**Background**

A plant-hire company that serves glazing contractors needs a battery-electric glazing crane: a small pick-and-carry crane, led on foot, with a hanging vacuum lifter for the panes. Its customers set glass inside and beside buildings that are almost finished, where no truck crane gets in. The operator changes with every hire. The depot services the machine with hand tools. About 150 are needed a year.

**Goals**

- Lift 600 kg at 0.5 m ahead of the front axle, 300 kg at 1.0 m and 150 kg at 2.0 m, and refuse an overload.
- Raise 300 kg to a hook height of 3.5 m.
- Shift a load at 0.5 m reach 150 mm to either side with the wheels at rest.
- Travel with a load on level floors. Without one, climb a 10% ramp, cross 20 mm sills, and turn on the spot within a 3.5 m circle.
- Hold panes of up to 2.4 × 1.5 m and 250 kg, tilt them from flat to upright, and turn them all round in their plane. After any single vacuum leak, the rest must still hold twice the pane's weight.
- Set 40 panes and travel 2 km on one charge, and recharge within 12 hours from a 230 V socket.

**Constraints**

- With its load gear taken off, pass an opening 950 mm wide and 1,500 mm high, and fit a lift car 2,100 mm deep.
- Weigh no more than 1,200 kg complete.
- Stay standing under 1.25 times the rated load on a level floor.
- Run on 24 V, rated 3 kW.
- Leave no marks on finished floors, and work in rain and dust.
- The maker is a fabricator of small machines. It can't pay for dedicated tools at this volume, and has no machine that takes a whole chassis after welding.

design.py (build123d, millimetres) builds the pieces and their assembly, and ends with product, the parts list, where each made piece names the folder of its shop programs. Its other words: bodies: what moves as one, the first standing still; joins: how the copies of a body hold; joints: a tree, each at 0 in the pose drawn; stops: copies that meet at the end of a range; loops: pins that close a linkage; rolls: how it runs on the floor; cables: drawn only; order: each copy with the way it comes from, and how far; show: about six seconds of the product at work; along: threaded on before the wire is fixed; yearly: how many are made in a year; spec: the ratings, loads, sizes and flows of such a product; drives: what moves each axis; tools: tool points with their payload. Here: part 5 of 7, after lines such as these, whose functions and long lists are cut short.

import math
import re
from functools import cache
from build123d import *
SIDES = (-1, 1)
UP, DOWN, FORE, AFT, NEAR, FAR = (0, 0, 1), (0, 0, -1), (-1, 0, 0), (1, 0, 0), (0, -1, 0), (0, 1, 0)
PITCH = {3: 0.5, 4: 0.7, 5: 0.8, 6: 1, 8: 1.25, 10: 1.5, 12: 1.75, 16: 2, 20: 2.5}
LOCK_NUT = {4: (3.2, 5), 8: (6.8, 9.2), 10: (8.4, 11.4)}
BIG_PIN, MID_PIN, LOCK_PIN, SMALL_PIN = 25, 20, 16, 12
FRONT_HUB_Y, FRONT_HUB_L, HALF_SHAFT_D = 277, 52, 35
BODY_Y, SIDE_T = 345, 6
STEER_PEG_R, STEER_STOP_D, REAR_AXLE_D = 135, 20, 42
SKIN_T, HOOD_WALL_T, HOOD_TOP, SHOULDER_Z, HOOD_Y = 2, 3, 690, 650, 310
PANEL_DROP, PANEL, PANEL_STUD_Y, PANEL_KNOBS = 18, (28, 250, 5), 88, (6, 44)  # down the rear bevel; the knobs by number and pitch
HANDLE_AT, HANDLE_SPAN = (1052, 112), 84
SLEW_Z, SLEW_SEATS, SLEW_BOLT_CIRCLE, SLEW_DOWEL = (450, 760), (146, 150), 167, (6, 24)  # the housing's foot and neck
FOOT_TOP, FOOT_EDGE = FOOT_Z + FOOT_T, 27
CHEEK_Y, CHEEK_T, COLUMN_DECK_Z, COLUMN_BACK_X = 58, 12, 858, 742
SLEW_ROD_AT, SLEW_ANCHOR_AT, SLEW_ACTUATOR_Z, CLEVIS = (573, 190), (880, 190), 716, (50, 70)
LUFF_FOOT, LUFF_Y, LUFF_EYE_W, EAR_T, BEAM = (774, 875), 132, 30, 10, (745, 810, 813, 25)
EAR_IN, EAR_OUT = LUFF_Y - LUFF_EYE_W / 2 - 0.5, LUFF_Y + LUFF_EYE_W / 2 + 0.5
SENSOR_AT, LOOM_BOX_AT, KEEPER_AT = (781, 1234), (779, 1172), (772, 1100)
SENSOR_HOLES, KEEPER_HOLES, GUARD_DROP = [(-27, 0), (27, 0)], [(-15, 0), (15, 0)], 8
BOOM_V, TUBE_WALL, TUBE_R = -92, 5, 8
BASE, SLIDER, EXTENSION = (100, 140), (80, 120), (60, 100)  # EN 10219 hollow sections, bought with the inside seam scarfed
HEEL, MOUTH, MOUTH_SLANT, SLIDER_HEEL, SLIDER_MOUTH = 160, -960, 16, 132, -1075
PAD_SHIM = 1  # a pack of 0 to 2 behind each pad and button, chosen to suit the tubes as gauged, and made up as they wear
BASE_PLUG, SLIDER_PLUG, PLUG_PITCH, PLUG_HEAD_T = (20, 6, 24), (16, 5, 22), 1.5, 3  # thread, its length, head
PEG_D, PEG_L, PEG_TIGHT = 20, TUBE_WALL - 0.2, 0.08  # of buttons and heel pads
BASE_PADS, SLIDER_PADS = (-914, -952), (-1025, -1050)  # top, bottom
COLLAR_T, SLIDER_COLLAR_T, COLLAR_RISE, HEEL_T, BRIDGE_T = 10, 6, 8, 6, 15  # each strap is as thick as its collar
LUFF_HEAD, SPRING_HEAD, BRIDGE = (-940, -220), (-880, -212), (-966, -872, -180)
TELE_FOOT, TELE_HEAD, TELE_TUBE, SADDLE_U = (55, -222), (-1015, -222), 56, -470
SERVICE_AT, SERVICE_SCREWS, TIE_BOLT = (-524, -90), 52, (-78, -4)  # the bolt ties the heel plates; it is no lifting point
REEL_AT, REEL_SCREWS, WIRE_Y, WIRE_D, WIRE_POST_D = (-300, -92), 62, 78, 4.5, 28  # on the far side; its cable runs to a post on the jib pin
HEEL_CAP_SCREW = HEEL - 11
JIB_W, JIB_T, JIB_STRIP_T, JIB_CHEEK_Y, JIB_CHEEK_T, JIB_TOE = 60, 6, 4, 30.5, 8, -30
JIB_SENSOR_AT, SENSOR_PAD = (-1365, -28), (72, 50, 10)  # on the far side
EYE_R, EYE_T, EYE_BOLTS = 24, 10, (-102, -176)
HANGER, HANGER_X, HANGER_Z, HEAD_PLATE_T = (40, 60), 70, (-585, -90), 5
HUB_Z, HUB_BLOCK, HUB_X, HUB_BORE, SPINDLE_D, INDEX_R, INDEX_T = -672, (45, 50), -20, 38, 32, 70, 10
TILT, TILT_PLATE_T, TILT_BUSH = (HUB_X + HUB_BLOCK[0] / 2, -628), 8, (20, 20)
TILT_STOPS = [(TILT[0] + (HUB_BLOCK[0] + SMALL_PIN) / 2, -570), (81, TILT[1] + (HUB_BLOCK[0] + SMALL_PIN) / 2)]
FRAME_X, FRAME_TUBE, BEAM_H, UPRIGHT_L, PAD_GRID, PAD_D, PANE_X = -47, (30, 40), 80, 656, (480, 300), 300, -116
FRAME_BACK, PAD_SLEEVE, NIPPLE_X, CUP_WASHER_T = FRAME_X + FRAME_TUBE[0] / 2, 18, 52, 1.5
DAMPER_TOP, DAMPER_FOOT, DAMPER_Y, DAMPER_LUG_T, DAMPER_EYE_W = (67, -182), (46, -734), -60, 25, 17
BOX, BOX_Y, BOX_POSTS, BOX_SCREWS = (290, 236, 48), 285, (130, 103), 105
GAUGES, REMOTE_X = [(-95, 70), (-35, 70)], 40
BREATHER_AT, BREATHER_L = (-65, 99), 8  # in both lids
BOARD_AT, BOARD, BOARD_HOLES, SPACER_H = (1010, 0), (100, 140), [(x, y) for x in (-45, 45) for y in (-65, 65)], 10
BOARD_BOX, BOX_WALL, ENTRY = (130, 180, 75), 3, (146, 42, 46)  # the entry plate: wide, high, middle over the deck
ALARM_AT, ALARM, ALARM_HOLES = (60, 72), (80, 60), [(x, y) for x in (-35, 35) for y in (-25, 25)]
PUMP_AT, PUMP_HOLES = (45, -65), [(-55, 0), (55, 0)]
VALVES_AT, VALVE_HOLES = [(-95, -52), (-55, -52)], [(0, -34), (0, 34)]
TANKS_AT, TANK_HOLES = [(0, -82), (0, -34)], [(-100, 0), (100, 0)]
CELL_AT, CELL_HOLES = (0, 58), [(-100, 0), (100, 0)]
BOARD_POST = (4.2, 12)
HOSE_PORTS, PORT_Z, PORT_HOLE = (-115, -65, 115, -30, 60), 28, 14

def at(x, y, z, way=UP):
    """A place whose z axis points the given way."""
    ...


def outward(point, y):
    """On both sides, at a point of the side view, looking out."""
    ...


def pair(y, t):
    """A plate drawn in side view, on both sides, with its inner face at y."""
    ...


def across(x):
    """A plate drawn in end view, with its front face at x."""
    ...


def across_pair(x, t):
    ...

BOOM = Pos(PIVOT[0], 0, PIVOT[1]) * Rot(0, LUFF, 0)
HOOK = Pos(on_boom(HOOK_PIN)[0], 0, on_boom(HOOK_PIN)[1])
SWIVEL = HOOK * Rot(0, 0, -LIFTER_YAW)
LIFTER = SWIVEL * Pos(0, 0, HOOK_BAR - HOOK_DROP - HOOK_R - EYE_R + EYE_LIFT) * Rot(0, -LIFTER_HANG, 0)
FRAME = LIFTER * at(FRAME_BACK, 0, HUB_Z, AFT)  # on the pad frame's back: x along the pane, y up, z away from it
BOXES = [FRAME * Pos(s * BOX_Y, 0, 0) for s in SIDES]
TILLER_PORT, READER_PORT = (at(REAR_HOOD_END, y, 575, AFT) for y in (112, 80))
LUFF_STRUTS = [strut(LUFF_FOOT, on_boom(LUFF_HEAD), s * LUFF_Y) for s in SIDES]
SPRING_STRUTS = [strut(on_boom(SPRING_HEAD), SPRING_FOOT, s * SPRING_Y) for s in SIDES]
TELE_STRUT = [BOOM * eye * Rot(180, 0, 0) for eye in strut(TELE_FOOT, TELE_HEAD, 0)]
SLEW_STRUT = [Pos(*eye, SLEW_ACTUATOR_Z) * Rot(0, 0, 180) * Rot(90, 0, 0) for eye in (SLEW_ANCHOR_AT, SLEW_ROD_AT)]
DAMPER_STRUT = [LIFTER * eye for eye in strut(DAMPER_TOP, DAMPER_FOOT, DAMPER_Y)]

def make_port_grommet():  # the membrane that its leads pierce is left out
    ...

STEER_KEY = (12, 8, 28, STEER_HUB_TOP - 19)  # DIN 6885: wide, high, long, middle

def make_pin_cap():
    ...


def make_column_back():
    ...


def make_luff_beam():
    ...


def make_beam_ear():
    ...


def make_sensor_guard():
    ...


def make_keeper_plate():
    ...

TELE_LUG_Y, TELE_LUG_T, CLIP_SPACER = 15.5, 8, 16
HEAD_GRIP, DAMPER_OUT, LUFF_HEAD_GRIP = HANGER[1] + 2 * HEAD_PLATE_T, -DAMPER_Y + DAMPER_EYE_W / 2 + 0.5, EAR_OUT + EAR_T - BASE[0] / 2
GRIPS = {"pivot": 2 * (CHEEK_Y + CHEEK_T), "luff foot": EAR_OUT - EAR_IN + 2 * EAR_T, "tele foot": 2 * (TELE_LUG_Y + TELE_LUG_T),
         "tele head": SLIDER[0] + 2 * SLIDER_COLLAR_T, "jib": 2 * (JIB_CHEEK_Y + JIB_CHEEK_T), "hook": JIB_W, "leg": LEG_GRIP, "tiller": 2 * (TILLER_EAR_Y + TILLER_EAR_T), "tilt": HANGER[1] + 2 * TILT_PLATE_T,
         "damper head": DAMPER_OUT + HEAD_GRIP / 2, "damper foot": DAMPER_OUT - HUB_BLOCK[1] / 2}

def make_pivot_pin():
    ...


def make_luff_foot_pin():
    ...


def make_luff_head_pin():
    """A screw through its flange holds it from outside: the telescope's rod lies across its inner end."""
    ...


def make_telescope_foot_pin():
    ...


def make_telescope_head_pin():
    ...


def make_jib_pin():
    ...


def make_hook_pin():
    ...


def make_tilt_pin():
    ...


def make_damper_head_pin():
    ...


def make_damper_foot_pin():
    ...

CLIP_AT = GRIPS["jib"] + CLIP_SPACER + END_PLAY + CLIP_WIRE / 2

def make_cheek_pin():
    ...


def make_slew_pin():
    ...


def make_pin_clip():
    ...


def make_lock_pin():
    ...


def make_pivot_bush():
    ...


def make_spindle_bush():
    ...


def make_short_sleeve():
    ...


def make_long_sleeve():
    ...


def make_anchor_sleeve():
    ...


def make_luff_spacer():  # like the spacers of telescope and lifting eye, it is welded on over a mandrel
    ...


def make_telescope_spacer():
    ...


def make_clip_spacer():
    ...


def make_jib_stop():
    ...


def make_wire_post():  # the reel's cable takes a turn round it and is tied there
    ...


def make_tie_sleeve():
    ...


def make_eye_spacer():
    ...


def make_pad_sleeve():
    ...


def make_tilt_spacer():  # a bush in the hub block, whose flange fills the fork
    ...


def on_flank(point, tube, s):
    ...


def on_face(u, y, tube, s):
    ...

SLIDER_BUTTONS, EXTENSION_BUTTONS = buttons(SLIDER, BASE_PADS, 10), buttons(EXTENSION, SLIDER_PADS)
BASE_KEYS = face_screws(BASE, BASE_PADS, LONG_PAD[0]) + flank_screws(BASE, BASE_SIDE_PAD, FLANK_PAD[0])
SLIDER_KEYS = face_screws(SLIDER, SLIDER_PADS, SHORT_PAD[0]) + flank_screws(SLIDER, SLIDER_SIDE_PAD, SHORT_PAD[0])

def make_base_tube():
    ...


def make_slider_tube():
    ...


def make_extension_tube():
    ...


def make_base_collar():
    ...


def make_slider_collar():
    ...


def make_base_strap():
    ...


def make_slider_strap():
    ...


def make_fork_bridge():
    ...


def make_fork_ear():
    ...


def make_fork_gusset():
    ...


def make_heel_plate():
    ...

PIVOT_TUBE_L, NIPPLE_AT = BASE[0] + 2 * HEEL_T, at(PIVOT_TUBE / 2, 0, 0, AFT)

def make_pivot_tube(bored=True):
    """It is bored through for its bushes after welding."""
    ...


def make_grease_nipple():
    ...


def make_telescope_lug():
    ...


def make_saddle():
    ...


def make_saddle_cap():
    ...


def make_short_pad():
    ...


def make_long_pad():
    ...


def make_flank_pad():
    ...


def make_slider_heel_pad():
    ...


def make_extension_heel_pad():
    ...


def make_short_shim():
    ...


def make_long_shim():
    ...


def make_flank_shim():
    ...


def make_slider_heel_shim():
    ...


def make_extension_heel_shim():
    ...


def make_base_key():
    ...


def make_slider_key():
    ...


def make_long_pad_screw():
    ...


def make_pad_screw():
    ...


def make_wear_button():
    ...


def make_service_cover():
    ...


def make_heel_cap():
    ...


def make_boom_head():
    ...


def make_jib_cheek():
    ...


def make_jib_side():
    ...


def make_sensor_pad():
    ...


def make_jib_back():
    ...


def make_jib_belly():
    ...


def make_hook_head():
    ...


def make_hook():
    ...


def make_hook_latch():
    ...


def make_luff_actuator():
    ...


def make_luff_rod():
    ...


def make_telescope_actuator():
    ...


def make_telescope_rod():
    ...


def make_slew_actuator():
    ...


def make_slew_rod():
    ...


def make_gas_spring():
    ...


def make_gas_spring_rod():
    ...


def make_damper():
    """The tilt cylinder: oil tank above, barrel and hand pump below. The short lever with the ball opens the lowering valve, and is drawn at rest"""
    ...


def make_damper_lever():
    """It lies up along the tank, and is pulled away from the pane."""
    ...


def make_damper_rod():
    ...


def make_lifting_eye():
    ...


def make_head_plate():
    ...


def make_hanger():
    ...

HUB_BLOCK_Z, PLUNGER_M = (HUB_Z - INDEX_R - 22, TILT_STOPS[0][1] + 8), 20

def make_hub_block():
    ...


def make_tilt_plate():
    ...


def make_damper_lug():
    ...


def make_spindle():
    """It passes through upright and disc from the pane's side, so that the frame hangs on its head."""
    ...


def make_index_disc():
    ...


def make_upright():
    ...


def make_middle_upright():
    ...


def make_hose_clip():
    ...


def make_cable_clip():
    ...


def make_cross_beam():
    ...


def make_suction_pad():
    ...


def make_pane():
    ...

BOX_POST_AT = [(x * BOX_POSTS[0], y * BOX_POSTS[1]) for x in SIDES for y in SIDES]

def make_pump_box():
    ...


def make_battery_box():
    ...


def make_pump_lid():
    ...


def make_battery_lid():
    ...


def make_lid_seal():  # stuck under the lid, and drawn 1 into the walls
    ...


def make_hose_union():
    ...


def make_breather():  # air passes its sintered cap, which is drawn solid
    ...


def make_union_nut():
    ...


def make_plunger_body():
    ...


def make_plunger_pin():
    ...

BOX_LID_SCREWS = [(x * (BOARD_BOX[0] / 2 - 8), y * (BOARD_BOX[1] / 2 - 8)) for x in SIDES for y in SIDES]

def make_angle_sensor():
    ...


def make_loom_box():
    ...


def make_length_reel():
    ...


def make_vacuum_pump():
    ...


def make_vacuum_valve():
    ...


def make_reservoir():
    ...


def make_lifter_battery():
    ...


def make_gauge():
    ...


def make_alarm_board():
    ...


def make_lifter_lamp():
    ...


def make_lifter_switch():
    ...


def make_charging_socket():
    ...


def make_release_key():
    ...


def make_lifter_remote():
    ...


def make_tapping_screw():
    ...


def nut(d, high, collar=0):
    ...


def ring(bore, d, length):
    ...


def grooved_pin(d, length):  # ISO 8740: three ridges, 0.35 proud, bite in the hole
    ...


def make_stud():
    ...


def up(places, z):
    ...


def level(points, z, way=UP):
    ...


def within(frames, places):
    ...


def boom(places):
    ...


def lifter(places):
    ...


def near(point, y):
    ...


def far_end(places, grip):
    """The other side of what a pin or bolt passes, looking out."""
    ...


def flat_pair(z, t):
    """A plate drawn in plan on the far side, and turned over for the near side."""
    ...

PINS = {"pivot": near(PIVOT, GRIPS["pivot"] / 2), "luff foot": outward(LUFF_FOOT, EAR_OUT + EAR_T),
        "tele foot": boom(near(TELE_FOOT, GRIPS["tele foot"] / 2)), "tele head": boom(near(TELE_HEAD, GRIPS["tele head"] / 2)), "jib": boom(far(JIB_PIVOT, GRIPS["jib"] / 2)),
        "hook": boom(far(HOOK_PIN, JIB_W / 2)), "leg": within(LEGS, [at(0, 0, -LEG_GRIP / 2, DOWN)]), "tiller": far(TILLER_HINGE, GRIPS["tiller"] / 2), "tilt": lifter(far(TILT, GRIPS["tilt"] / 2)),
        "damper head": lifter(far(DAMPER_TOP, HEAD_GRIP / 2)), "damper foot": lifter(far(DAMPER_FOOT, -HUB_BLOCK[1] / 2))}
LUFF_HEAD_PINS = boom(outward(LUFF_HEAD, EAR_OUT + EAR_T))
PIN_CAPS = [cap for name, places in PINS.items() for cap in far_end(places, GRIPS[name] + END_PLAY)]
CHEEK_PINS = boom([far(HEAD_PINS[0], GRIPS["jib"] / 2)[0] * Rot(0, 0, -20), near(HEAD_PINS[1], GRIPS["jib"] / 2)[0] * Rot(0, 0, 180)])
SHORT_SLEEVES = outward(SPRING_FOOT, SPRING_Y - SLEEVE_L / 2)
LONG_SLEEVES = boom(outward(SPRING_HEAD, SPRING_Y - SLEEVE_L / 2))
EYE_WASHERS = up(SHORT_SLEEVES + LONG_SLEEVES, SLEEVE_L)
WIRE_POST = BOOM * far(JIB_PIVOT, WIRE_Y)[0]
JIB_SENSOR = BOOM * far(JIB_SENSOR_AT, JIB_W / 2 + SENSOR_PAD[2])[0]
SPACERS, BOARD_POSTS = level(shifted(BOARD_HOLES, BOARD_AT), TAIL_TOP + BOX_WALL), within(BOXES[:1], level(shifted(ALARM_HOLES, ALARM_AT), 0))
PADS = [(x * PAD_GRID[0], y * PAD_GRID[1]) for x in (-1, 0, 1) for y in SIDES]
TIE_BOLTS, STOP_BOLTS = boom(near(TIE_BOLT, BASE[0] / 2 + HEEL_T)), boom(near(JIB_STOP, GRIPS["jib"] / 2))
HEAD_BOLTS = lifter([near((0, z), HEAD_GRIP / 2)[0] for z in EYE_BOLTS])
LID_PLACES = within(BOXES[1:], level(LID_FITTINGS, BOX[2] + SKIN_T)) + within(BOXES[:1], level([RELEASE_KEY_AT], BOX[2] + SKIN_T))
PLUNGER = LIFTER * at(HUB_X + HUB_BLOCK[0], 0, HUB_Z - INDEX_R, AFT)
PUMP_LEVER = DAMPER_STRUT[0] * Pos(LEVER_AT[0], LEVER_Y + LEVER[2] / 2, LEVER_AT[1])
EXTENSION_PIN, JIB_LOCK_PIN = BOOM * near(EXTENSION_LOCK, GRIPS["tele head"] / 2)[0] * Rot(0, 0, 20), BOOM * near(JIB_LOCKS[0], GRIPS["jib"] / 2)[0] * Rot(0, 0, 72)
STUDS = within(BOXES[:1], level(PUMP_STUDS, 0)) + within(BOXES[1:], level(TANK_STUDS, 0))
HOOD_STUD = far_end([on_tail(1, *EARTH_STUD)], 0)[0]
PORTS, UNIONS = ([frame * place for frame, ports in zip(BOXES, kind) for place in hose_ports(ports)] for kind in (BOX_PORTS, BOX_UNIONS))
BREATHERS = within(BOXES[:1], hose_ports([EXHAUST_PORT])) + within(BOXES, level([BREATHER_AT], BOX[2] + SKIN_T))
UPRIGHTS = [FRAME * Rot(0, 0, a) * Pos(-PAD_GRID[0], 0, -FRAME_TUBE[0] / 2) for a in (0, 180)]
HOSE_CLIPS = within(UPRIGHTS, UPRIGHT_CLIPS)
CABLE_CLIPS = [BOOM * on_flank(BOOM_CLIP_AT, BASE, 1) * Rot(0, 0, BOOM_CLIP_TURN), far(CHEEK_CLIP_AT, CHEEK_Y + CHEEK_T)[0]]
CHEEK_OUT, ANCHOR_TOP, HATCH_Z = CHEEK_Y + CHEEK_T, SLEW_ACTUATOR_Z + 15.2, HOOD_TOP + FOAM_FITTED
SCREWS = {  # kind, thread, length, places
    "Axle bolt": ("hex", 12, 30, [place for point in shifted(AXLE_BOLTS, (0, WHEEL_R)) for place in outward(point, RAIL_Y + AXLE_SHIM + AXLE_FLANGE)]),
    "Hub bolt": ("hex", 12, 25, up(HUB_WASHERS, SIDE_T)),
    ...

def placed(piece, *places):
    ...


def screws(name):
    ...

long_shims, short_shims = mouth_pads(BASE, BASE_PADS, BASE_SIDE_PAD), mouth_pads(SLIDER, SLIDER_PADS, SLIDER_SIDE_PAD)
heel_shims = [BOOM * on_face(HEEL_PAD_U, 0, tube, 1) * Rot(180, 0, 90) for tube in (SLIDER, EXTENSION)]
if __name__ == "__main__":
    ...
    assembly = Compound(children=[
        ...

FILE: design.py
        Pos(COLUMN_BACK_X - 2, 0, FOOT_TOP) * Rot(0, -90, 0) * make_column_back(),  # Column back-1

        Pos(0, 0, BEAM[2]) * make_luff_beam(),  # Luff beam-1
        *placed(make_beam_ear(), *pair(EAR_IN - EAR_T, EAR_T), *pair(EAR_OUT, EAR_T)),  # Beam ear
        Pos(SENSOR_AT[0], -CHEEK_OUT, SENSOR_AT[1] - GUARD_DROP) * make_sensor_guard(),  # Sensor guard-1
        *placed(make_angle_sensor(), *near(SENSOR_AT, CHEEK_OUT), JIB_SENSOR),  # Angle sensor
        *placed(make_loom_box(), *near(LOOM_BOX_AT, CHEEK_OUT)),  # Loom box
        *screws("Sensor screw"),  # Sensor screw
        *placed(make_keeper_plate(), *near(KEEPER_AT, CHEEK_OUT)),  # Cable plate
        *screws("Keeper screw"),  # Keeper screw
        SLEW_STRUT[0] * make_slew_actuator(),  # Slew actuator-1
        SLEW_STRUT[1] * make_slew_rod(),  # Slew rod-1
        at(*SLEW_ANCHOR_AT, SLEW_ACTUATOR_Z - 15.2, DOWN) * make_anchor_sleeve(),  # Anchor sleeve-1
        at(*SLEW_ANCHOR_AT, ANCHOR_TOP) * ring(13, 24, 2.5),  # Anchor washer-1
        *screws("Anchor bolt"),  # Anchor bolt
        Pos(*SLEW_ROD_AT, FOOT_TOP) * make_slew_pin(),  # Slew pin-1
        *screws("Set screw"),  # Set screw

        *placed(make_luff_actuator(), *(foot for foot, _ in LUFF_STRUTS)),  # Luff actuator
        *placed(make_luff_rod(), *(head for _, head in LUFF_STRUTS)),  # Luff rod
        *placed(make_luff_foot_pin(), *PINS["luff foot"]),  # Luff foot pin
        *placed(make_luff_head_pin(), *LUFF_HEAD_PINS),  # Luff head pin
        *screws("Flange screw"),  # Flange screw
        *placed(make_luff_spacer(), *boom(outward(LUFF_HEAD, BASE[0] / 2 + COLLAR_T))),  # Luff spacer
        *placed(make_gas_spring(), *(foot for foot, _ in SPRING_STRUTS)),  # Gas spring
        *placed(make_gas_spring_rod(), *(head for _, head in SPRING_STRUTS)),  # Gas spring rod
        *placed(make_short_sleeve(), *far_end(SHORT_SLEEVES, 0)),  # Short sleeve
        *placed(make_long_sleeve(), *far_end(LONG_SLEEVES, 0)),  # Long sleeve
        *placed(ring(10.5, 20, 2), *EYE_WASHERS),  # Eye washer
        *screws("Short eye bolt"),  # Short eye bolt
        *screws("Long eye bolt"),  # Long eye bolt
        *placed(make_pin_cap(), *PIN_CAPS),  # Pin cap
        *screws("Pin screw"),  # Pin screw

        BOOM * make_base_tube(),  # Base tube-1
        *placed(make_base_collar(), *boom(pair(BASE[0] / 2, COLLAR_T))),  # Base collar
        *placed(make_base_strap(), *boom(on_face(u, 0, BASE, s) for s, u in zip((1, -1), BASE_PADS))),  # Base strap
        *placed(make_fork_bridge(), *boom(flat_pair(BRIDGE[2], BRIDGE_T))),  # Fork bridge
        *placed(make_fork_ear(), *boom(pair(EAR_OUT, EAR_T))),  # Fork ear
        *placed(make_fork_gusset(), *boom(across_pair(BRIDGE[1] - 18, SIDE_T))),  # Fork gusset
        *placed(make_heel_plate(), *boom(pair(BASE[0] / 2, HEEL_T))),  # Heel plate
        BOOM * at(0, 0, 0, FAR) * make_pivot_tube(),  # Pivot tube-1
        *placed(make_pivot_bush(), *boom(outward((0, 0), BASE[0] / 2 + HEEL_T))),  # Pivot bush
        BOOM * NIPPLE_AT * make_grease_nipple(),  # Grease nipple-1
        *placed(make_pivot_pin(), *PINS["pivot"]),  # Pivot pin
        *placed(make_tie_sleeve(), *up(TIE_BOLTS, -BASE[0] - HEEL_T)),  # Tie sleeve
        *screws("Tie bolt"),  # Tie bolt
        *placed(nut(10, *LOCK_NUT[10]), *far_end(TIE_BOLTS, BASE[0] + 2 * HEEL_T), *far_end(HEAD_BOLTS, HEAD_GRIP)),  # Lock nut
        *placed(make_telescope_lug(), *boom(pair(TELE_LUG_Y, TELE_LUG_T))),  # Telescope lug
        BOOM * across(SADDLE_U) * make_saddle(),  # Saddle-1
        BOOM * Pos(0, 0, TELE_FOOT[1]) * across(SADDLE_U) * make_saddle_cap(),  # Saddle cap-1
        *screws("Saddle screw"),  # Saddle screw
        TELE_STRUT[0] * make_telescope_actuator(),  # Telescope actuator-1
        TELE_STRUT[1] * make_telescope_rod(),  # Telescope rod-1
        *placed(make_telescope_foot_pin(), *PINS["tele foot"]),  # Telescope foot pin
        *placed(make_telescope_head_pin(), *PINS["tele head"]),  # Telescope head pin
        *placed(make_telescope_spacer(), *boom(outward(TELE_HEAD, TELE_LUG_Y))),  # Telescope spacer
        BOOM * on_flank(SERVICE_AT, BASE, -1) * make_service_cover(),  # Service cover-1
        *screws("Service screw"),  # Service screw
        BOOM * on_flank(REEL_AT, BASE, 1) * make_length_reel(),  # Length reel-1
        *screws("Reel screw"),  # Reel screw
        *placed(make_cable_clip(), *CABLE_CLIPS),  # Cable clip
        BOOM * at(HEEL, 0, BOOM_V, AFT) * make_heel_cap(),  # Heel cap-1
        *placed(make_tapping_screw(), *boom(on_flank((HEEL_CAP_SCREW, BOOM_V), BASE, s) for s in SIDES)),  # Heel cap screw
        *placed(make_long_shim(), *long_shims[:2]),  # Long shim
        *placed(make_long_pad(), *up(long_shims[:2], -PAD_SHIM)),  # Long pad
        *placed(make_flank_shim(), *long_shims[2:]),  # Flank shim
        *placed(make_flank_pad(), *up(long_shims[2:], -PAD_SHIM)),  # Flank pad
        *placed(make_short_shim(), *short_shims),  # Short shim
        *placed(make_short_pad(), *up(short_shims, -PAD_SHIM)),  # Short pad
        heel_shims[0] * make_slider_heel_shim(),  # Slider heel shim-1
        heel_shims[0] * Pos(0, 0, -PAD_SHIM) * make_slider_heel_pad(),  # Slider heel pad-1
        heel_shims[1] * make_extension_heel_shim(),  # Extension heel shim-1
        heel_shims[1] * Pos(0, 0, -PAD_SHIM) * make_extension_heel_pad(),  # Extension heel pad-1
        *placed(make_base_key(), *boom(BASE_KEYS)),  # Base key
        *placed(make_slider_key(), *boom(SLIDER_KEYS)),  # Slider key
        *placed(make_long_pad_screw(), *boom(up(BASE_KEYS, COLLAR_T))),  # Long pad screw
        *placed(make_pad_screw(), *boom(up(SLIDER_KEYS, SLIDER_COLLAR_T))),  # Pad screw
        BOOM * make_slider_tube(),  # Slider tube-1
        *placed(make_slider_collar(), *boom(pair(SLIDER[0] / 2, SLIDER_COLLAR_T))),  # Slider collar
        *placed(make_slider_strap(), *boom(on_face(u, 0, SLIDER, s) for s, u in zip((1, -1), SLIDER_PADS))),  # Slider strap
        *placed(ring(PEG_D + 0.2, 28, PAD_SHIM), *boom(SLIDER_BUTTONS + EXTENSION_BUTTONS)),  # Button shim
        *placed(make_wear_button(), *boom(up(SLIDER_BUTTONS + EXTENSION_BUTTONS, PAD_SHIM))),  # Wear button
        BOOM * make_extension_tube(),  # Extension tube-1
        BOOM * at(0, JIB_W / 2, 0, NEAR) * make_boom_head(),  # Boom head-1
        *placed(make_lock_pin(), EXTENSION_PIN, JIB_LOCK_PIN),  # Lock pin

        *placed(make_jib_cheek(), *boom(pair(JIB_CHEEK_Y, JIB_CHEEK_T))),  # Jib cheek
        *placed(make_cheek_pin(), *CHEEK_PINS),  # Cheek pin
        *placed(make_clip_spacer(), *far_end(CHEEK_PINS, GRIPS["jib"]), *far_end(PINS["damper head"], HEAD_GRIP)),  # Clip spacer
        *placed(make_pin_clip(), *far_end(CHEEK_PINS, CLIP_AT)),  # Pin clip
        *placed(make_jib_stop(), *far_end(STOP_BOLTS, JIB_CHEEK_T)),  # Jib stop
        *screws("Stop bolt"),  # Stop bolt
        *placed(nut(8, *LOCK_NUT[8]), *far_end(STOP_BOLTS, GRIPS["jib"])),  # Stop nut
        *placed(make_jib_pin(), *PINS["jib"]),  # Jib pin
        WIRE_POST * make_wire_post(),  # Wire post-1
        *screws("Wire screw"),  # Wire screw
        *placed(make_jib_side(), *boom(pair(JIB_W / 2 - JIB_T, JIB_T))),  # Jib side
        BOOM * make_jib_back(),  # Jib back-1
        BOOM * make_jib_belly(),  # Jib belly-1
        JIB_SENSOR * Pos(0, 0, -SENSOR_PAD[2]) * make_sensor_pad(),  # Sensor pad-1
        *placed(make_hook_pin(), *PINS["hook"]),  # Hook pin
        HOOK * make_hook_head(),  # Hook head-1
        SWIVEL * make_hook(),  # Hook-1
        SWIVEL * make_hook_latch(),  # Hook latch-1

        LIFTER * at(0, EYE_T / 2, 0, NEAR) * make_lifting_eye(),  # Lifting eye-1
        *placed(make_eye_spacer(), *lifter(place for z in EYE_BOLTS for place in outward((0, z), EYE_T / 2))),  # Eye spacer
        *screws("Head bolt"),  # Head bolt
        *placed(make_head_plate(), *lifter(pair(HANGER[1] / 2, HEAD_PLATE_T))),  # Head plate
        LIFTER * make_hanger(),  # Hanger-1
        DAMPER_STRUT[0] * make_damper(),  # Damper-1
        DAMPER_STRUT[1] * make_damper_rod(),  # Damper rod-1
        PUMP_LEVER * make_damper_lever(),  # Damper lever-1
        *placed(make_damper_head_pin(), *PINS["damper head"]),  # Damper head pin
        *placed(make_damper_foot_pin(), *PINS["damper foot"]),  # Damper foot pin
        *placed(make_tilt_pin(), *PINS["tilt"]),  # Tilt pin
        *placed(make_tilt_spacer(), *lifter(outward(TILT, HUB_BLOCK[1] / 2))),  # Tilt spacer
        *placed(make_tilt_plate(), *lifter(pair(HANGER[1] / 2, TILT_PLATE_T))),  # Tilt plate
        LIFTER * pair(HUB_BLOCK[1] / 2, DAMPER_LUG_T)[0] * make_damper_lug(),  # Damper lug-1
        *placed(grooved_pin(SMALL_PIN, 75), *lifter(at(x, -37.5, z, FAR) for x, z in TILT_STOPS)),  # Tilt stop
        LIFTER * Pos(HUB_X + HUB_BLOCK[0] / 2, 0, HUB_Z) * make_hub_block(),  # Hub block-1
        *placed(make_spindle_bush(), *lifter([at(HUB_X, 0, HUB_Z, FORE), at(HUB_X + HUB_BLOCK[0], 0, HUB_Z, AFT)])),  # Spindle bush
        PLUNGER * make_plunger_body(),  # Plunger body-1
        PLUNGER * make_plunger_pin(),  # Plunger pin-1
        FRAME * Pos(0, 0, INDEX_T) * make_spindle(),  # Spindle-1
        FRAME * make_index_disc(),  # Index disc-1
        *placed(make_upright(), *UPRIGHTS),  # Upright
        FRAME * Pos(0, 0, -FRAME_TUBE[0] / 2) * make_middle_upright(),  # Middle upright-1
        *placed(make_cross_beam(), *(FRAME * Rot(0, 0, a) * Pos(PAD_GRID[0] / 2, 0, -FRAME_TUBE[0] / 2) for a in (180, 0))),  # Cross beam
        *placed(make_suction_pad(), *(FRAME * Pos(x, y, PANE_X - FRAME_BACK) * Rot(0, 0, 180 * (x > 0)) for x, y in PADS)),  # Suction pad
        *placed(make_pad_sleeve(), *within([FRAME], level(PADS, -FRAME_TUBE[0]))),  # Pad sleeve
        *placed(ring(10.5, 30, CUP_WASHER_T), *within([FRAME], level(PADS, 0))),  # Cup washer
        *screws("Cup screw"),  # Cup screw
        *placed(make_hose_clip(), *HOSE_CLIPS),  # Hose clip
        *screws("Clip screw"),  # Clip screw
        BOXES[0] * make_pump_box(),  # Pump box-1
        BOXES[1] * make_battery_box(),  # Battery box-1
        *screws("Box screw"),  # Box screw
        *placed(ring(4, 7.1, BOX[2]), *within(BOXES, level(BOX_POST_AT, 0))),  # Lid post
        BOXES[0] * Pos(*PUMP_AT, SKIN_T) * make_vacuum_pump(),  # Vacuum pump-1
        *placed(make_vacuum_valve(), *within(BOXES[:1], level(VALVES_AT, SKIN_T))),  # Vacuum valve
        *placed(ring(3, *BOARD_POST), *BOARD_POSTS),  # Board post
        BOXES[0] * Pos(*ALARM_AT, BOARD_POST[1]) * make_alarm_board(),  # Alarm board-1
        *placed(make_reservoir(), *within(BOXES[1:], level(TANKS_AT, SKIN_T))),  # Reservoir
        BOXES[1] * Pos(*CELL_AT, SKIN_T) * make_lifter_battery(),  # Lifter battery-1
        *placed(make_stud(), *STUDS, HOOD_STUD),  # Unit stud
        *placed(nut(4, *LOCK_NUT[4]), *up(STUDS, SKIN_T + 4), *up([HOOD_STUD], SKIN_T)),  # Unit nut
        *placed(make_port_grommet(), *PORTS, TILLER_PORT, READER_PORT),  # Port grommet
        *placed(make_hose_union(), *UNIONS),  # Hose union
        *placed(make_breather(), *BREATHERS),  # Breather
        *placed(make_union_nut(), *far_end(UNIONS + BREATHERS, SKIN_T)),  # Union nut
        *placed(make_lid_seal(), *up(BOXES, BOX[2])),  # Lid seal
        BOXES[0] * Pos(0, 0, BOX[2]) * make_pump_lid(),  # Pump lid-1
        BOXES[1] * Pos(0, 0, BOX[2]) * make_battery_lid(),  # Battery lid-1
        *screws("Lid screw"),  # Lid screw
        *placed(make_gauge(), *within(BOXES[:1], level(GAUGES, BOX[2] + SKIN_T))),  # Vacuum gauge
        LID_PLACES[0] * make_lifter_lamp(),  # Lifter lamp-1
        LID_PLACES[1] * make_lifter_switch(),  # Lifter switch-1
        LID_PLACES[2] * make_charging_socket(),  # Charging socket-1
        LID_PLACES[3] * make_release_key(),  # Release key-1
        BOXES[1] * at(REMOTE_X, -BOX[1] / 2, 26, NEAR) * Rot(0, 0, 90) * make_lifter_remote(),  # Lifter remote-1
        FRAME * Pos(0, 0, PANE_X - FRAME_BACK) * make_pane(),  # Glass pane-1
    ])


# ================================================================ The product
BLACK, RED, GREY, ZINC = "#141416 paint", "#c4161c paint", "#9a9a94 paint", "zinc steel"
S355, S235, DC01, C45, PIN_STEEL = "structural steel S355", "mild steel S235", "steel DC01", "steel C45", "alloy steel 42CrMo4"
STANDARD = {"cap": "ISO4762", "button": "ISO7380", "hex": "ISO4017", "sunk": "ISO10642", "set": "ISO4026"}


def made(material, finish, names):
    return {name: {"folder": name.lower().replace(" ", "_"), "material": material, "finish": finish} for name in names.split(", ")}


def bought(what, finish, material, grams, **more):
    return {"bought": what, "finish": finish, "material": material, "grams": grams, **more}


def thread(male, d, start, end, pitch=None):
    return {"male": male, "d": d, "pitch": pitch or PITCH[d], "from": start, "to": end}


TRANSAXLE = "twin geared motor axle 24 V 2 x 600 W, 40:1, each motor with speed sensor and brake 5 N m, linked release levers"
LUFF_UNIT = "ball screw linear actuator, brushless 24 V 600 W at 25% duty, 15:1 and 5 lead, 25 kN (30 at peak), 480 stroke, with brake, load cell, absolute encoder, end switches and buffers"
TELE_UNIT = "ball screw linear actuator, brushless 24 V 600 W at 25% duty, 10:1 and 5 lead, 16 kN (20 at peak), 800 stroke, with brake, absolute encoder, end switches and buffers"
SLEW_UNIT = "self-locking linear actuator, brushless 24 V 120 W at 25% duty, 6 kN, 70 stroke, with Hall encoder and end switches"
GAS_UNIT, TILLER_GAS_UNIT = "gas spring 14/28, 500 stroke, 1085 between its eyes, 1500 N", "gas spring 10/22, 40 stroke, 800 N"
DAMPER_UNIT = "self-contained hydraulic actuator 28/20, 150 stroke, 10 kN, with hand pump (2.8 cm3 a stroke, lever 300), load-holding valves and throttled lowering valve"
CONTROL_BOX_UNIT = "enclosure 180 x 130 x 75, IP 66, with sealed lid"
TYRE_UNIT, HEAD_UNIT = "press-on tyre 16x5x10.5, non-marking", "tiller head 24 V with two throttles, horn key, belly switch and an input for the tiller switch"
HOOK_UNIT, HINGE_UNIT, LIGHT_UNIT = "swivel hook 1.12 t with latch", "surface hinge 44 x 40", "LED work light 24 V 18 W"
PLUNGER_UNIT = "spring index plunger M20x1.5 x 45, hardened pin 12, with ball-ended handle"
WHEEL_BEARING_UNIT, END_BEARING_UNIT = "ball bearing 6207-2RS, 35 x 72 x 17", "double-row ball bearing 3205-2RS, 25 x 52 x 20.6"

PIECES = {
    **made(S355, BLACK, "Floor, Rail, Bumper, Battery stop, Battery guide, Mid wall, Rear wall, Leg wall, Pocket wall, Pocket plate, Side plate, Recess roof, Partition, Hood tab, Pedestal side, Pedestal back, Diaphragm, Pedestal top, Slew anchor, "
                        "Tail bottom, Tail deck, Tail side, Tail end, Hood rest, Leg lug, Stabiliser, Rim, Wheel disc, Tiller plate, Tiller ear, Tiller tube, Tiller hook, Ear stud, Tube stud, Jib cheek, Jib side, Sensor pad, Lifting eye, Eye spacer"),
    **made(S235, BLACK, "Latch bar, Nose plate, Nose lid, Hood wall, Side ballast, Mid ballast, Tail ballast, Jib back, Jib belly"),
    **made(S355, RED, "Kingpin, Column foot, Slew clevis, Left cheek, Right cheek, Column deck, Column front, Column back, Luff beam, Beam ear, Base tube, Base collar, Base strap, Fork bridge, Fork ear, Fork gusset, Heel plate, "
                      "Pivot tube, Luff spacer, Telescope spacer, Telescope lug, Saddle, Saddle cap, Slider tube, Slider collar, Slider strap, Extension tube, Boom head, Head plate, Hanger, Tilt plate, Damper lug, Hub block, Spindle, Index disc, Upright, Middle upright, Cross beam, Pad sleeve"),
    **made(DC01, RED, "Front hood top, Front hood left, Front hood right, Rear hood, Hatch, Sensor guard"),
    **made(DC01, BLACK, "Centre cover, Door"),
    **made(DC01, GREY, "Pump box, Battery box, Pump lid, Battery lid"),
    **made(S355, ZINC, "Battery bar, Hub washer, Pin cap, Kingpin cap, Seat plate"),
    **made(C45, "blackened steel", "Front hub, Rear hub, Steering housing, Steering hub, Steering post, Steering spacer, Slew housing, Slew spacer, Seal sleeve"),
    **made(C45, ZINC, "Roller sleeve, Short sleeve, Long sleeve, Anchor sleeve, Clip spacer, Jib stop, Tie sleeve, Wire post"),
    **made(PIN_STEEL, ZINC, "Rear axle, Pivot pin, Luff foot pin, Luff head pin, Telescope foot pin, Telescope head pin, Jib pin, Hook pin, Leg pin, Tiller pin, Tilt pin, Damper head pin, Damper foot pin, Cheek pin, Slew pin"),
    **made("phosphor bronze", "phosphor bronze", "Pivot bush, Spindle bush, Tilt spacer"),
    **made("PA6", "#d8d2bc plastic", "Roller, Short pad, Long pad, Flank pad, Slider heel pad, Extension heel pad, Base key, Slider key, Wear button"),
    **made("stainless steel 304", "stainless steel 304", "Service cover, Cable plate, Axle shim, Short shim, Long shim, Flank shim, Slider heel shim, Extension heel shim"),
    **made("PA12", "#b4b2aa plastic", "Heel cap"),
    **made("FR4", "green", "Control board, Alarm board"),
    **{name: {"bought": f"{STANDARD[kind]} M{d}x{length}", **({"finish": ZINC} if name == "Cup screw" else {})} for name, (kind, d, length, _) in SCREWS.items()},
    **{name: {"bought": size} for name, size in {
        "Weld nut": "ISO4032 M8", "Board post": "STANDOFF M3x12", "Door magnet": "MAGNET 8x4", "Seat washer": "ISO7089 M16",
        "Roller washer": "ISO7089 M16", "Anchor washer": "ISO7089 M12", "Eye washer": "ISO7089 M10", "Lamp nut": "ISO4035 M12", "Lock nut": "ISO7040 M10", "Stop nut": "ISO7040 M8", "Clinch nut": "CLINCH M5",
        "Rivet": "RIVET 4x6", "Heel cap screw": "TAPPING 4.8x16", "Lid post": "STANDOFF M4x48", "Unit stud": "STUD M4x12", "Unit nut": "ISO10511 M4"}.items()},
    **{name: bought(f"grooved pin ISO 8740, {d} x {length}", "steel", "steel", round(d * d * length / 162)) for name, d, length in (
        ("Steering stop", STEER_STOP_D, 45), ("Steering peg", STEER_STOP_D, 35), ("Leg stop", 10, 70), ("Tiller stop", 10, 65), ("Tilt stop", SMALL_PIN, 75), ("Slew dowel", *SLEW_DOWEL))},
    **{name: bought(f"screw plug M{d} x {PLUG_PITCH}, {length} long, head {head} with hexagon socket", ZINC, "steel", grams, threads=[thread(True, d, [0, 0, 0], [0, 0, -length], PLUG_PITCH)])
       for name, (d, length, head), grams in (("Long pad screw", BASE_PLUG, 23), ("Pad screw", SLIDER_PLUG, 14))},
    "Wide washer": bought("washer ISO 7093, 10.5 x 30 x 2.5", ZINC, "steel", 12),
    "Cup washer": bought("mudguard washer 10.5 x 30 x 1.5", ZINC, "steel", 7),
    "Hose clip": bought("screw-on clip for two hoses of 8", "black plastic", "PA6", 2),
    "Cable clip": bought("screw-on clip for a lead of 5", "black plastic", "PA6", 1),
    "Stud washer": bought("washer ISO 7093, 6.4 x 18 x 1.6", ZINC, "steel", 3),
    "Button shim": bought("shim ring DIN 988, 20 x 28 x 1", "steel", "steel", 2),
    "Steering key": bought("parallel key DIN 6885 A {} x {} x {}".format(*STEER_KEY), "steel", "steel", 19),
    "Grease nipple": bought("grease nipple DIN 71412 A, M6", ZINC, "steel", 3, threads=[thread(True, 6, [0, 0, 0], [0, 0, -5.5])]),
    "Tie ring": bought("weld-on lashing ring 1 t", BLACK, S355, 200),
    "Transaxle": bought(TRANSAXLE, "dark grey paint", "cast iron", 26000),
    "Traction motor": bought(TRANSAXLE, "aluminium", "steel", 7500),
    "Traction brake": bought(TRANSAXLE, ZINC, "steel", 1900),
    "Half shaft": bought(TRANSAXLE, "steel", "steel", 2400, threads=[thread(False, 12, [0, 0, FRONT_HUB_Y + FRONT_HUB_L - 1], [0, 0, FRONT_HUB_Y + FRONT_HUB_L - 29])]),
    "Tyre": bought(TYRE_UNIT, "#77746a rubber", "rubber NR", 8500),
    "Tyre band": bought(TYRE_UNIT, BLACK, "steel", 6500),
    "Wheel bearing outer": bought(WHEEL_BEARING_UNIT, "steel", "steel", 180),
    "Wheel bearing inner": bought(WHEEL_BEARING_UNIT, "steel", "steel", 110),
    "End bearing outer": bought(END_BEARING_UNIT, "steel", "steel", 115),
    "End bearing inner": bought(END_BEARING_UNIT, "steel", "steel", 65),
    "Steering cup": bought("taper roller bearing 32009, 45 x 75 x 20", "steel", "steel", 130),
    "Steering cone": bought("taper roller bearing 32009, 45 x 75 x 20", "steel", "steel", 210),
    "Slew cup": bought("taper roller bearing 32017, 85 x 130 x 29", "steel", "steel", 480),
    "Slew cone": bought("taper roller bearing 32017, 85 x 130 x 29", "steel", "steel", 860),
    "Slew seal": bought("radial shaft seal DIN 3760 AS 100 x 130 x 12", "black rubber", "rubber NBR", 85),
    "Steering seal": bought("radial shaft seal DIN 3760 AS 55 x 75 x 8", "black rubber", "rubber NBR", 25),
    "Steering ring": bought("magnet ring 55 x 96 x 4 on a steel carrier", "blackened steel", "steel", 130),
    "Steering reader": bought("absolute angle read head 24 V with CAN, IP 67", "black plastic", "PBT-GF30", 25),
    "Tiller switch": bought("inductive proximity switch 24 V, M8 x 1, flush", "steel", "brass", 12, threads=[thread(True, 8, [0, 0, 0], [0, 0, -22], 1)]),
    "Tiller switch nut": bought("thin lock nut M8 x 1", "steel", "brass", 3, threads=[thread(False, 8, [0, 0, 0], [0, 0, 4], 1)]),
    "Tiller spring": bought(TILLER_GAS_UNIT, BLACK, "steel", 140),
    "Tiller spring rod": bought(TILLER_GAS_UNIT, "chrome", "steel", 70),
    "Hub cap": bought("push-in cap 52", "black plastic", "LDPE", 10),
    "Tiller head": bought(HEAD_UNIT, "#26272a plastic", "PA6-GF30", 1700),
    "Throttle": bought(HEAD_UNIT, "#ee7a18 plastic", "PA6-GF30", 40),
    "Horn key": bought(HEAD_UNIT, "#ee7a18 plastic", "PA6-GF30", 15),
    "Belly switch": bought(HEAD_UNIT, "#b8181c plastic", "PA6-GF30", 60),
    "Pendant": bought("CAN control pendant 24 V with ten keys, two-channel stop key and magnet back", "#26272a plastic", "ABS", 450),
    "Leg lock": bought("detent pin 12 x 80 with wire handle", ZINC, "steel", 115),
    "Tiller lock": bought("detent pin 12 x 70", ZINC, "steel", 95),
    "Lock pin": bought("detent pin 16 x 100 with wire handle", ZINC, "steel", 230),
    "Pin clip": bought("square safety clip, wire 4", ZINC, "spring steel", 22, flexible=True),
    "Battery": bought("AGM traction battery 12 V 155 Ah", "#3a3c40 plastic", "PP", 45000),
    "Traction controller": bought("dual motor controller 24 V 2 x 80 A with brake outputs, enable input and CAN, IP 65", "#26272a plastic", "aluminium", 900),
    "Actuator driver": bought("dual brushless motor driver 24 V 2 x 40 A with brake outputs, inputs for encoders, end switches, load cells and enable, and CAN, IP 65", "aluminium", "aluminium", 550),

    "Charger": bought("sealed on-board battery charger, 230 V fused input, 24 V 20 A, with a 2 A inhibit contact that opens on the mains", "aluminium", "aluminium", 2200),
    "Contactor": bought("main contactor 24 V 200 A with mirror contact", "black plastic", "PBT-GF30", 650),
    "Main fuse": bought("fuse holder with 200 A fuse", "black plastic", "PBT-GF30", 140),
    "Branch fuses": bought("two-way blade fuse holder with 30 A and 7.5 A fuses", "black plastic", "PBT-GF30", 45),
    "Drive fuses": bought("two-way MIDI fuse holder with two 100 A fuses", "black plastic", "PBT-GF30", 130),
    "Control box": bought(CONTROL_BOX_UNIT, "#9a9a94 plastic", "PC", 230, threads=[thread(False, 4, [x, y, BOARD_BOX[2]], [x, y, BOARD_BOX[2] - 10]) for x, y in BOX_LID_SCREWS]),
    "Control lid": bought(CONTROL_BOX_UNIT, "#9a9a94 plastic", "PC", 85),
    "Entry plate": bought("push-in entry plate 146 x 42, pierced for each lead, IP 65", "black rubber", "rubber EPDM", 45),
    "Hatch seal": bought("self-adhesive EPDM foam tape 18 x 3", "black foam", "foam", 12),
    "Lid seal": bought("self-adhesive EPDM foam tape 8 x 3", "black foam", "foam", 4),
    "Hose union": bought("push-in bulkhead union for 8 tube, M14 x 1", "black plastic", "brass", 18, threads=[thread(True, PORT_HOLE, [0, 0, 0], [0, 0, -14], 1)]),
    "Breather": bought("sintered breather and silencer M14 x 1, push-in bore 6", "brass", "brass", 16, threads=[thread(True, PORT_HOLE, [0, 0, 0], [0, 0, -BREATHER_L], 1)]),
    "Union nut": bought("panel nut M14 x 1", ZINC, "brass", 3, threads=[thread(False, PORT_HOLE, [0, 0, 0], [0, 0, 4], 1)]),
    "Release key": bought("guarded momentary push switch 12 V 5 A, M12, IP 67", "#b8181c plastic", "brass", 18, threads=[thread(True, 12, [0, 0, 0], [0, 0, -12])]),
    "Battery foam": bought("self-adhesive foam strip 40 x 10 x 320", "black foam", "foam", 20),
    "Horn": bought("horn 24 V 12 W", "black plastic", "ABS", 180),
    "Board spacer": bought("hexagon spacer M3 x 10, male and female", "brass", "brass", 2, threads=[thread(True, 3, [0, 0, 0], [0, 0, -10]), thread(False, 3, [0, 0, SPACER_H], [0, 0, SPACER_H - 7])]),
    "Lid knob": bought("thumb knob M8 x 20", "blackened steel", "steel", 60, threads=[thread(True, 8, [0, 0, 0], [0, 0, -20])]),
    "Hood latch": bought("T-handle M8 x 16", "black plastic", "PA6-GF30", 70, threads=[thread(True, 8, [0, 0, 0], [0, 0, -16])]),
    "Work light": bought(LIGHT_UNIT, BLACK, "aluminium", 420),
    "Light lens": bought(LIGHT_UNIT, "#c8c8c4 plastic", "PC", 15),
    "Side lamp": bought("amber LED marker lamp 24 V 2 W", "#f59a1e plastic", "PC", 35, threads=[thread(True, 12, [0, 0, 0], [0, 0, -12])]),
    "Lifter lamp": bought("amber LED lamp with 85 dB sounder, 12 V 0.5 W", "#f59a1e plastic", "PC", 12, threads=[thread(True, 12, [0, 0, 0], [0, 0, -12])]),
    "Lifter switch": bought("latching push switch 12 V 5 A, M12", "black plastic", "brass", 15, threads=[thread(True, 12, [0, 0, 0], [0, 0, -12])]),
    "Charging socket": bought("charging socket 12 V 2 A with cap, M12", "black plastic", "brass", 12, threads=[thread(True, 12, [0, 0, 0], [0, 0, -12])]),
    "Grommet": bought("split sealing grommet 52 for six leads", "black rubber", "rubber EPDM", 22),
    "Luff grommet": bought("split sealing grommet 52 for one lead of 10", "black rubber", "rubber EPDM", 28),
    "Wall grommet": bought("grommet 60 x 52 for a panel of 10", "black rubber", "rubber EPDM", 22),
    "Partition grommet": bought("grommet 60 x 52 for a panel of 6", "black rubber", "rubber EPDM", 18),
    "Port grommet": bought("membrane grommet 14 x 10 for a panel of 2", "black rubber", "rubber EPDM", 1),
    "Nose grommet": bought("grommet 14 x 10 for a panel of 4", "black rubber", "rubber EPDM", 1),
    "Isolator": bought("battery isolator switch 24 V 200 A, 22 mm", "#b8181c plastic", "PA6-GF30", 160, threads=[thread(True, 22, [0, 0, 0], [0, 0, -14], 1.5)]),
    "Stop button": bought("emergency stop switch 24 V, two channels, 22 mm", "#b8181c plastic", "PA6-GF30", 70, threads=[thread(True, 22, [0, 0, 0], [0, 0, -14], 1.5)]),
    "Mains inlet": bought("earthed mains inlet 230 V 10 A with cap, IP 44, 22 mm", "black plastic", "PA6-GF30", 60, threads=[thread(True, 22, [0, 0, 0], [0, 0, -14], 1.5)]),
    "Switch panel": bought("switch panel 24 V with CAN, key switch and five selectors, IP 65", "black plastic", "PA6-GF30", 140, threads=[thread(True, 12, [0, s * PANEL_STUD_Y, 0], [0, s * PANEL_STUD_Y, -12]) for s in SIDES]),
    "Switch nut": bought("panel nut M22 x 1.5", "black plastic", "PA6-GF30", 4, threads=[thread(False, 22, [0, 0, 0], [0, 0, 6], 1.5)]),
    "Handle": bought("bridge handle 84, M6", "black plastic", "PA6-GF30", 35, threads=[thread(False, 6, [s * HANDLE_SPAN / 2, 0, 0], [s * HANDLE_SPAN / 2, 0, 12]) for s in SIDES]),
    "Door leaf": bought(HINGE_UNIT, BLACK, "zinc", 25),
    "Hood leaf": bought(HINGE_UNIT, BLACK, "zinc", 30),
    "Angle sensor": bought("two-axis inclinometer 24 V with CAN, IP 67", "black plastic", "PBT-GF30", 110),
    "Loom box": bought("junction box 80 x 56 x 44 with terminals", "black plastic", "PC", 160),
    "Length reel": bought("spring cable reel, 3.2 m of 4-core cable on slip rings, with length and gravity angle sensors, 24 V, two 4 to 20 mA outputs", "black plastic", "PA6-GF30", 750),
    "Slew actuator": bought(SLEW_UNIT, BLACK, "aluminium", 2300),
    "Slew rod": bought(SLEW_UNIT, "chrome", "steel", 500),
    "Luff actuator": bought(LUFF_UNIT, BLACK, "steel", 10500),
    "Luff rod": bought(LUFF_UNIT, "chrome", "steel", 3000),
    "Telescope actuator": bought(TELE_UNIT, BLACK, "steel", 11000),
    "Telescope rod": bought(TELE_UNIT, "chrome", "steel", 3800),
    "Gas spring": bought(GAS_UNIT, BLACK, "steel", 750),
    "Gas spring rod": bought(GAS_UNIT, "chrome", "steel", 700),
    "Damper": bought(DAMPER_UNIT, ZINC, "steel", 2000),
    "Damper rod": bought(DAMPER_UNIT, "chrome", "steel", 580),
    "Damper lever": bought(DAMPER_UNIT, ZINC, "steel", 400),
    "Hook head": bought(HOOK_UNIT, "#d2381c paint", "steel", 1100),
    "Hook": bought(HOOK_UNIT, "#d2381c paint", "steel", 520),
    "Hook latch": bought(HOOK_UNIT, ZINC, "spring steel", 3, flexible=True),
    "Plunger body": bought(PLUNGER_UNIT, ZINC, "steel", 110, threads=[thread(True, PLUNGER_M, [0, 0, 0], [0, 0, -HUB_BLOCK[0]], 1.5)]),
    "Plunger pin": bought(PLUNGER_UNIT, "blackened steel", "steel", 120),
    "Suction pad": bought("glass suction pad 300, rubber lip on an aluminium plate, M10 boss, tee nipple", "#26221f paint", "aluminium", 2400, threads=[thread(False, 10, [0, 0, FRAME_X - FRAME_TUBE[0] / 2 - PANE_X], [0, 0, FRAME_X - FRAME_TUBE[0] / 2 - PANE_X - 24])]),
    "Vacuum pump": bought("twin-head diaphragm vacuum pump 12 V 24 W", "aluminium", "aluminium", 520),
    "Vacuum valve": bought("bistable 3/2 solenoid valve 12 V 4 W with grip and release coils, check valve, tank port and vacuum switch", "black plastic", "PA6-GF30", 130),
    "Reservoir": bought("vacuum reservoir 0.25 l", "aluminium", "aluminium", 170),
    "Lifter battery": bought("sealed lead battery 12 V 2.9 Ah in its cradle, with 5 A fuse", "#3a3c40 plastic", "ABS", 1250),
    "Vacuum gauge": bought("snap-in vacuum gauge 40", "chrome", "ABS", 55),
    "Lifter remote": bought("remote 12 V with two sunk keys and magnet back", "#26272a plastic", "ABS", 110),
    "Glass pane": bought("laminated glass 2400 x 1520 x 21.5", "clear", "glass", 196000, prop=True),
}


def copies(text):
    """ "Floor, Rail 1-2, Tyre 3" names Floor-1, Rail-1, Rail-2 and Tyre-3."""
    names = []
    for item in text.split(", "):
        name, first, last = re.fullmatch(r"(.+?)(?: (\d+)(?:-(\d+))?)?", item).groups()
        names += [f"{name}-{k}" for k in range(int(first or 1), int(last or first or 1) + 1)]
    return names


def xyz(place, *offset):
    return [round(v, 3) for v in (place * Pos(*offset or (0, 0, 0))).position]


def way(place, direction=UP):
    return [round(v, 6) for v in (place * Pos(*direction)).position - place.position]


def back(direction):
    return [-v for v in direction]


HANDS = tuple(enumerate(("left", "right"), 1))
WHEEL = "Rim {0}, Wheel disc {0}, Tyre band {0}, Tyre {0}"
BODIES = {
    "frame": "Floor",
    **{f"{hand} front wheel": f"{WHEEL.format(k)}, Half shaft {k}, Front hub {k}, Hub washer {k}, Hub bolt {k}, Wheel bolt {4 * k - 3}-{4 * k}" for k, hand in HANDS},
    "steering": "Steering post, Steering cone 1-2, Steering spacer, Steering key, Steering hub, Steering ring, Rear axle, Wheel bearing inner 1-2, End bearing inner 1-2, Wide washer 1-2, Axle screw 1-2, Tiller plate, Tiller ear 1-2, Tiller stop 1-2, "
                "Ear stud, Stud washer 1, Stud screw 1, Set screw 2, Post bolt, Tiller screw 1-3, Steering peg, Tiller pin, Pin cap 10, Pin screw 10",
    **{f"{hand} rear wheel": f"{WHEEL.format(k + 2)}, Rear hub {k}, Wheel bearing outer {k}, End bearing outer {k}, Hub cap {k}, Wheel bolt {4 * k + 5}-{4 * k + 8}" for k, hand in HANDS},
    "tiller lock": "Tiller lock",
    "tiller": "Tiller tube, Tiller hook, Tiller switch, Tiller switch nut, Tube stud, Stud washer 2, Stud screw 2, Tiller head, Throttle 1-2, Horn key, Belly switch, Head screw 1-2, Pendant",
    "tiller spring": "Tiller spring",
    "tiller spring rod": "Tiller spring rod",
    **{f"{hand} leg lock": f"Leg lock {k}" for k, hand in HANDS},
    **{f"{hand} leg": f"Stabiliser {k}, Lanyard screw {k}, Roller sleeve {k}, Roller washer {k}, Roller bolt {k}, Tiller switch {k + 1}, Tiller switch nut {k + 1}" for k, hand in HANDS},
    **{f"roller {k}": f"Roller {k}" for k in range(1, 5)},
    **{f"{hand} door": f"Door {k}, Door leaf {2 * k - 1}-{2 * k}, Rivet {8 * k - 7}-{8 * k - 4}" for k, hand in HANDS},
    "column": "Kingpin, Seal sleeve 1-2, Slew spacer, Slew cone 1-2, Kingpin cap, Kingpin bolt, Column foot, Slew clevis, Slew pin, Set screw, Left cheek, Right cheek, Column deck, Column front, Column back, Luff beam, Beam ear 1-4, Sensor guard, Angle sensor, "
              "Loom box, Sensor screw 1-4, Cable plate, Keeper screw 1-2, Pivot pin, Luff foot pin 1-2, Pin cap 1-3, Pin screw 1-3, Short sleeve 1-2, Eye washer 1-2, Short eye bolt 1-2, Cable clip 2, Clip screw 2",
    "slew case": "Slew actuator",
    "slew rod": "Slew rod",
    "boom": "Base tube, Base collar 1-2, Base strap 1-2, Fork bridge 1-2, Fork ear 1-2, Fork gusset 1-2, Heel plate 1-2, Pivot tube, Pivot bush 1-2, Tie sleeve, Tie bolt, Lock nut, Telescope lug 1-2, Saddle, Saddle cap, "
            "Saddle screw 1-2, Telescope actuator, Telescope foot pin, Luff head pin 1-2, Flange screw 1-2, Luff spacer 1-2, Pin cap 4, Pin screw 4, Long sleeve 1-2, Eye washer 3-4, Long eye bolt 1-2, Service cover, Service screw 1-2, "
            "Length reel, Reel screw 1-2, Heel cap, Heel cap screw 1-2, Long shim 1-2, Long pad 1-2, Flank shim 1-2, Flank pad 1-2, Base key 1-8, Long pad screw 1-8, Grease nipple, Cable clip, Clip screw",
    **{f"{hand} {body}": f"{name} {k}" for k, hand in HANDS for body, name in (("luff case", "Luff actuator"), ("luff rod", "Luff rod"), ("spring", "Gas spring"), ("spring rod", "Gas spring rod"))},
    "slider": "Slider tube, Slider collar 1-2, Slider strap 1-2, Wear button 1-4, Slider heel pad, Short pad 1-4, Slider key 1-8, Pad screw 1-8, Telescope rod, Telescope head pin, Telescope spacer 1-2, Pin cap 5, Pin screw 5, "
              "Button shim 1-4, Slider heel shim, Short shim 1-4",
    "extension lock": "Lock pin 1",
    "extension": "Extension tube, Boom head, Wear button 5-8, Extension heel pad, Jib cheek 1-2, Cheek pin 1-2, Clip spacer 1-2, Pin clip 1-2, Jib stop, Stop bolt, Stop nut, Jib pin, Pin cap 6, Pin screw 6, "
                 "Button shim 5-8, Extension heel shim, Wire post, Wire screw",
    "jib lock": "Lock pin 2",
    "jib": "Jib side 1-2, Jib back, Jib belly, Sensor pad, Angle sensor 2, Sensor screw 5-6, Hook pin, Pin cap 7, Pin screw 7",
    "hook head": "Hook head",
    "hook": "Hook, Hook latch, Hanger, Head plate 1-2, Lifting eye, Eye spacer 1-4, Head bolt 1-2, Lock nut 2-3, Damper head pin, Clip spacer 3, Tilt plate 1-2, Tilt stop 1-2, Tilt pin, Pin cap 11-12, Pin screw 11-12",
    "hub": "Hub block, Damper lug, Spindle bush 1-2, Tilt spacer 1-2, Plunger body, Damper foot pin, Pin cap 13, Pin screw 13",
    "damper": "Damper",
    "damper rod": "Damper rod",
    "pump lever": "Damper lever",
    "plunger": "Plunger pin",
    "pad frame": "Spindle, Index disc, Upright 1-2, Middle upright, Cross beam 1-2, Hub washer 3, Hub bolt 3, Suction pad 1-6, Cup screw 1-6, Pump box, Battery box, Box screw 1-4, Lid post 1-8, Vacuum pump, Vacuum valve 1-2, Alarm board, "
                 "Board post 1-4, Board screw 5-8, Lifter switch, Charging socket, Reservoir 1-2, Lifter battery, Unit stud 1-12, Unit nut 1-12, Port grommet 1-4, Hose union 1-6, Breather 1-3, Union nut 1-9, Pad sleeve 1-6, "
                 "Pump lid, Battery lid, Lid seal 1-2, Lid screw 1-8, Vacuum gauge 1-2, Lifter lamp, Release key, Lamp nut 3-6, Lifter remote, Cup washer 1-6, Hose clip 1-4, Clip screw 3-6, Glass pane",
}


def joined(kind, *rows):
    """ "A 1-2 / B" joins each A to B; "A 1-2 / B 1-2" joins them by turns, and "A 1-4 / B 1-2" two by two."""
    sides = [[copies(side) for side in row.split(" / ")] for row in rows]
    return [[name, hosts[k * len(hosts) // len(names)], kind] for names, hosts in sides for k, name in enumerate(names)]


JOINS = [
    # MAG fillet welds on the frames, TIG seams on the front hood
    *joined("weld", "Rail 1-2, Battery stop, Battery guide 1-2, Mid wall, Rear wall, Pocket wall 1-2, Pocket plate 1-2, Pedestal side 1-2 / Floor", "Rail 1-2 / Bumper", "Rail 1-2, Pedestal side 1-2, Latch bar, Pedestal top / Mid wall", "Rail 1-2, Tail bottom, Tail deck, Tail side 1-2 / Rear wall",
            "Leg wall 1-2 / Rail 1-2", "Recess roof 1-2 / Rail 1-2", "Pocket plate 1-2 / Pocket wall 1-2", "Side plate 1-2 / Leg wall 1-2", "Side plate 1-2 / Recess roof 1-2", "Leg lug 1-4 / Leg wall 1-2", "Partition 1-2 / Pedestal side 1-2",
            "Partition 1-2 / Rail 1-2", "Hood tab 1-2 / Partition 1-2", "Pedestal side 1-2 / Diaphragm", "Pedestal side 1-2 / Pedestal back", "Pedestal side 1-2 / Pedestal top", "Slew anchor / Pedestal side 2",
            "Tail side 1-2, Tail end / Tail bottom", "Tail side 1-2, Tail end / Tail deck", "Tie ring 1-4 / Side plate 1-2, Tail side 1-2", "Hood rest 1-2 / Tail side 1-2", "Hood wall, Weld nut 1-2 / Nose plate", "Weld nut 3 / Latch bar", "Front hood left, Front hood right / Front hood top",
            "Wheel disc 1-4 / Rim 1-4", "Tiller ear 1-2 / Tiller plate", "Tiller hook, Tube stud / Tiller tube", "Ear stud / Tiller ear 2", "Kingpin, Slew clevis, Left cheek, Right cheek, Column front, Column back / Column foot", "Kingpin, Left cheek, Right cheek / Column deck",
            "Left cheek, Right cheek, Beam ear 1-4 / Luff beam", "Sensor guard / Left cheek", "Base collar 1-2, Base strap 1-2, Heel plate 1-2, Telescope lug 1-2, Saddle / Base tube", "Heel plate 1-2 / Pivot tube",
            "Fork bridge 1-2 / Base collar 1-2", "Fork gusset 1-2 / Base collar 1-2", "Luff spacer 1-2 / Base collar 1-2", "Telescope spacer 1-2 / Slider collar 1-2", "Fork gusset 1-2 / Fork bridge 1-2", "Fork ear 1-2 / Fork bridge 1-2", "Slider collar 1-2, Slider strap 1-2 / Slider tube", "Boom head / Extension tube",
            "Jib side 1-2 / Jib back", "Jib side 1-2 / Jib belly", "Sensor pad / Jib side 2", "Head plate 1-2 / Hanger", "Tilt plate 1-2 / Hanger", "Damper lug / Hub block", "Eye spacer 1-4 / Lifting eye",
            "Middle upright, Cross beam 1-2 / Index disc", "Middle upright, Cross beam 1-2 / Spindle", "Cross beam 1-2 / Middle upright", "Cross beam 1-2 / Upright 1-2", "Pad sleeve 1-6 / Upright 1, Middle upright, Upright 2"),
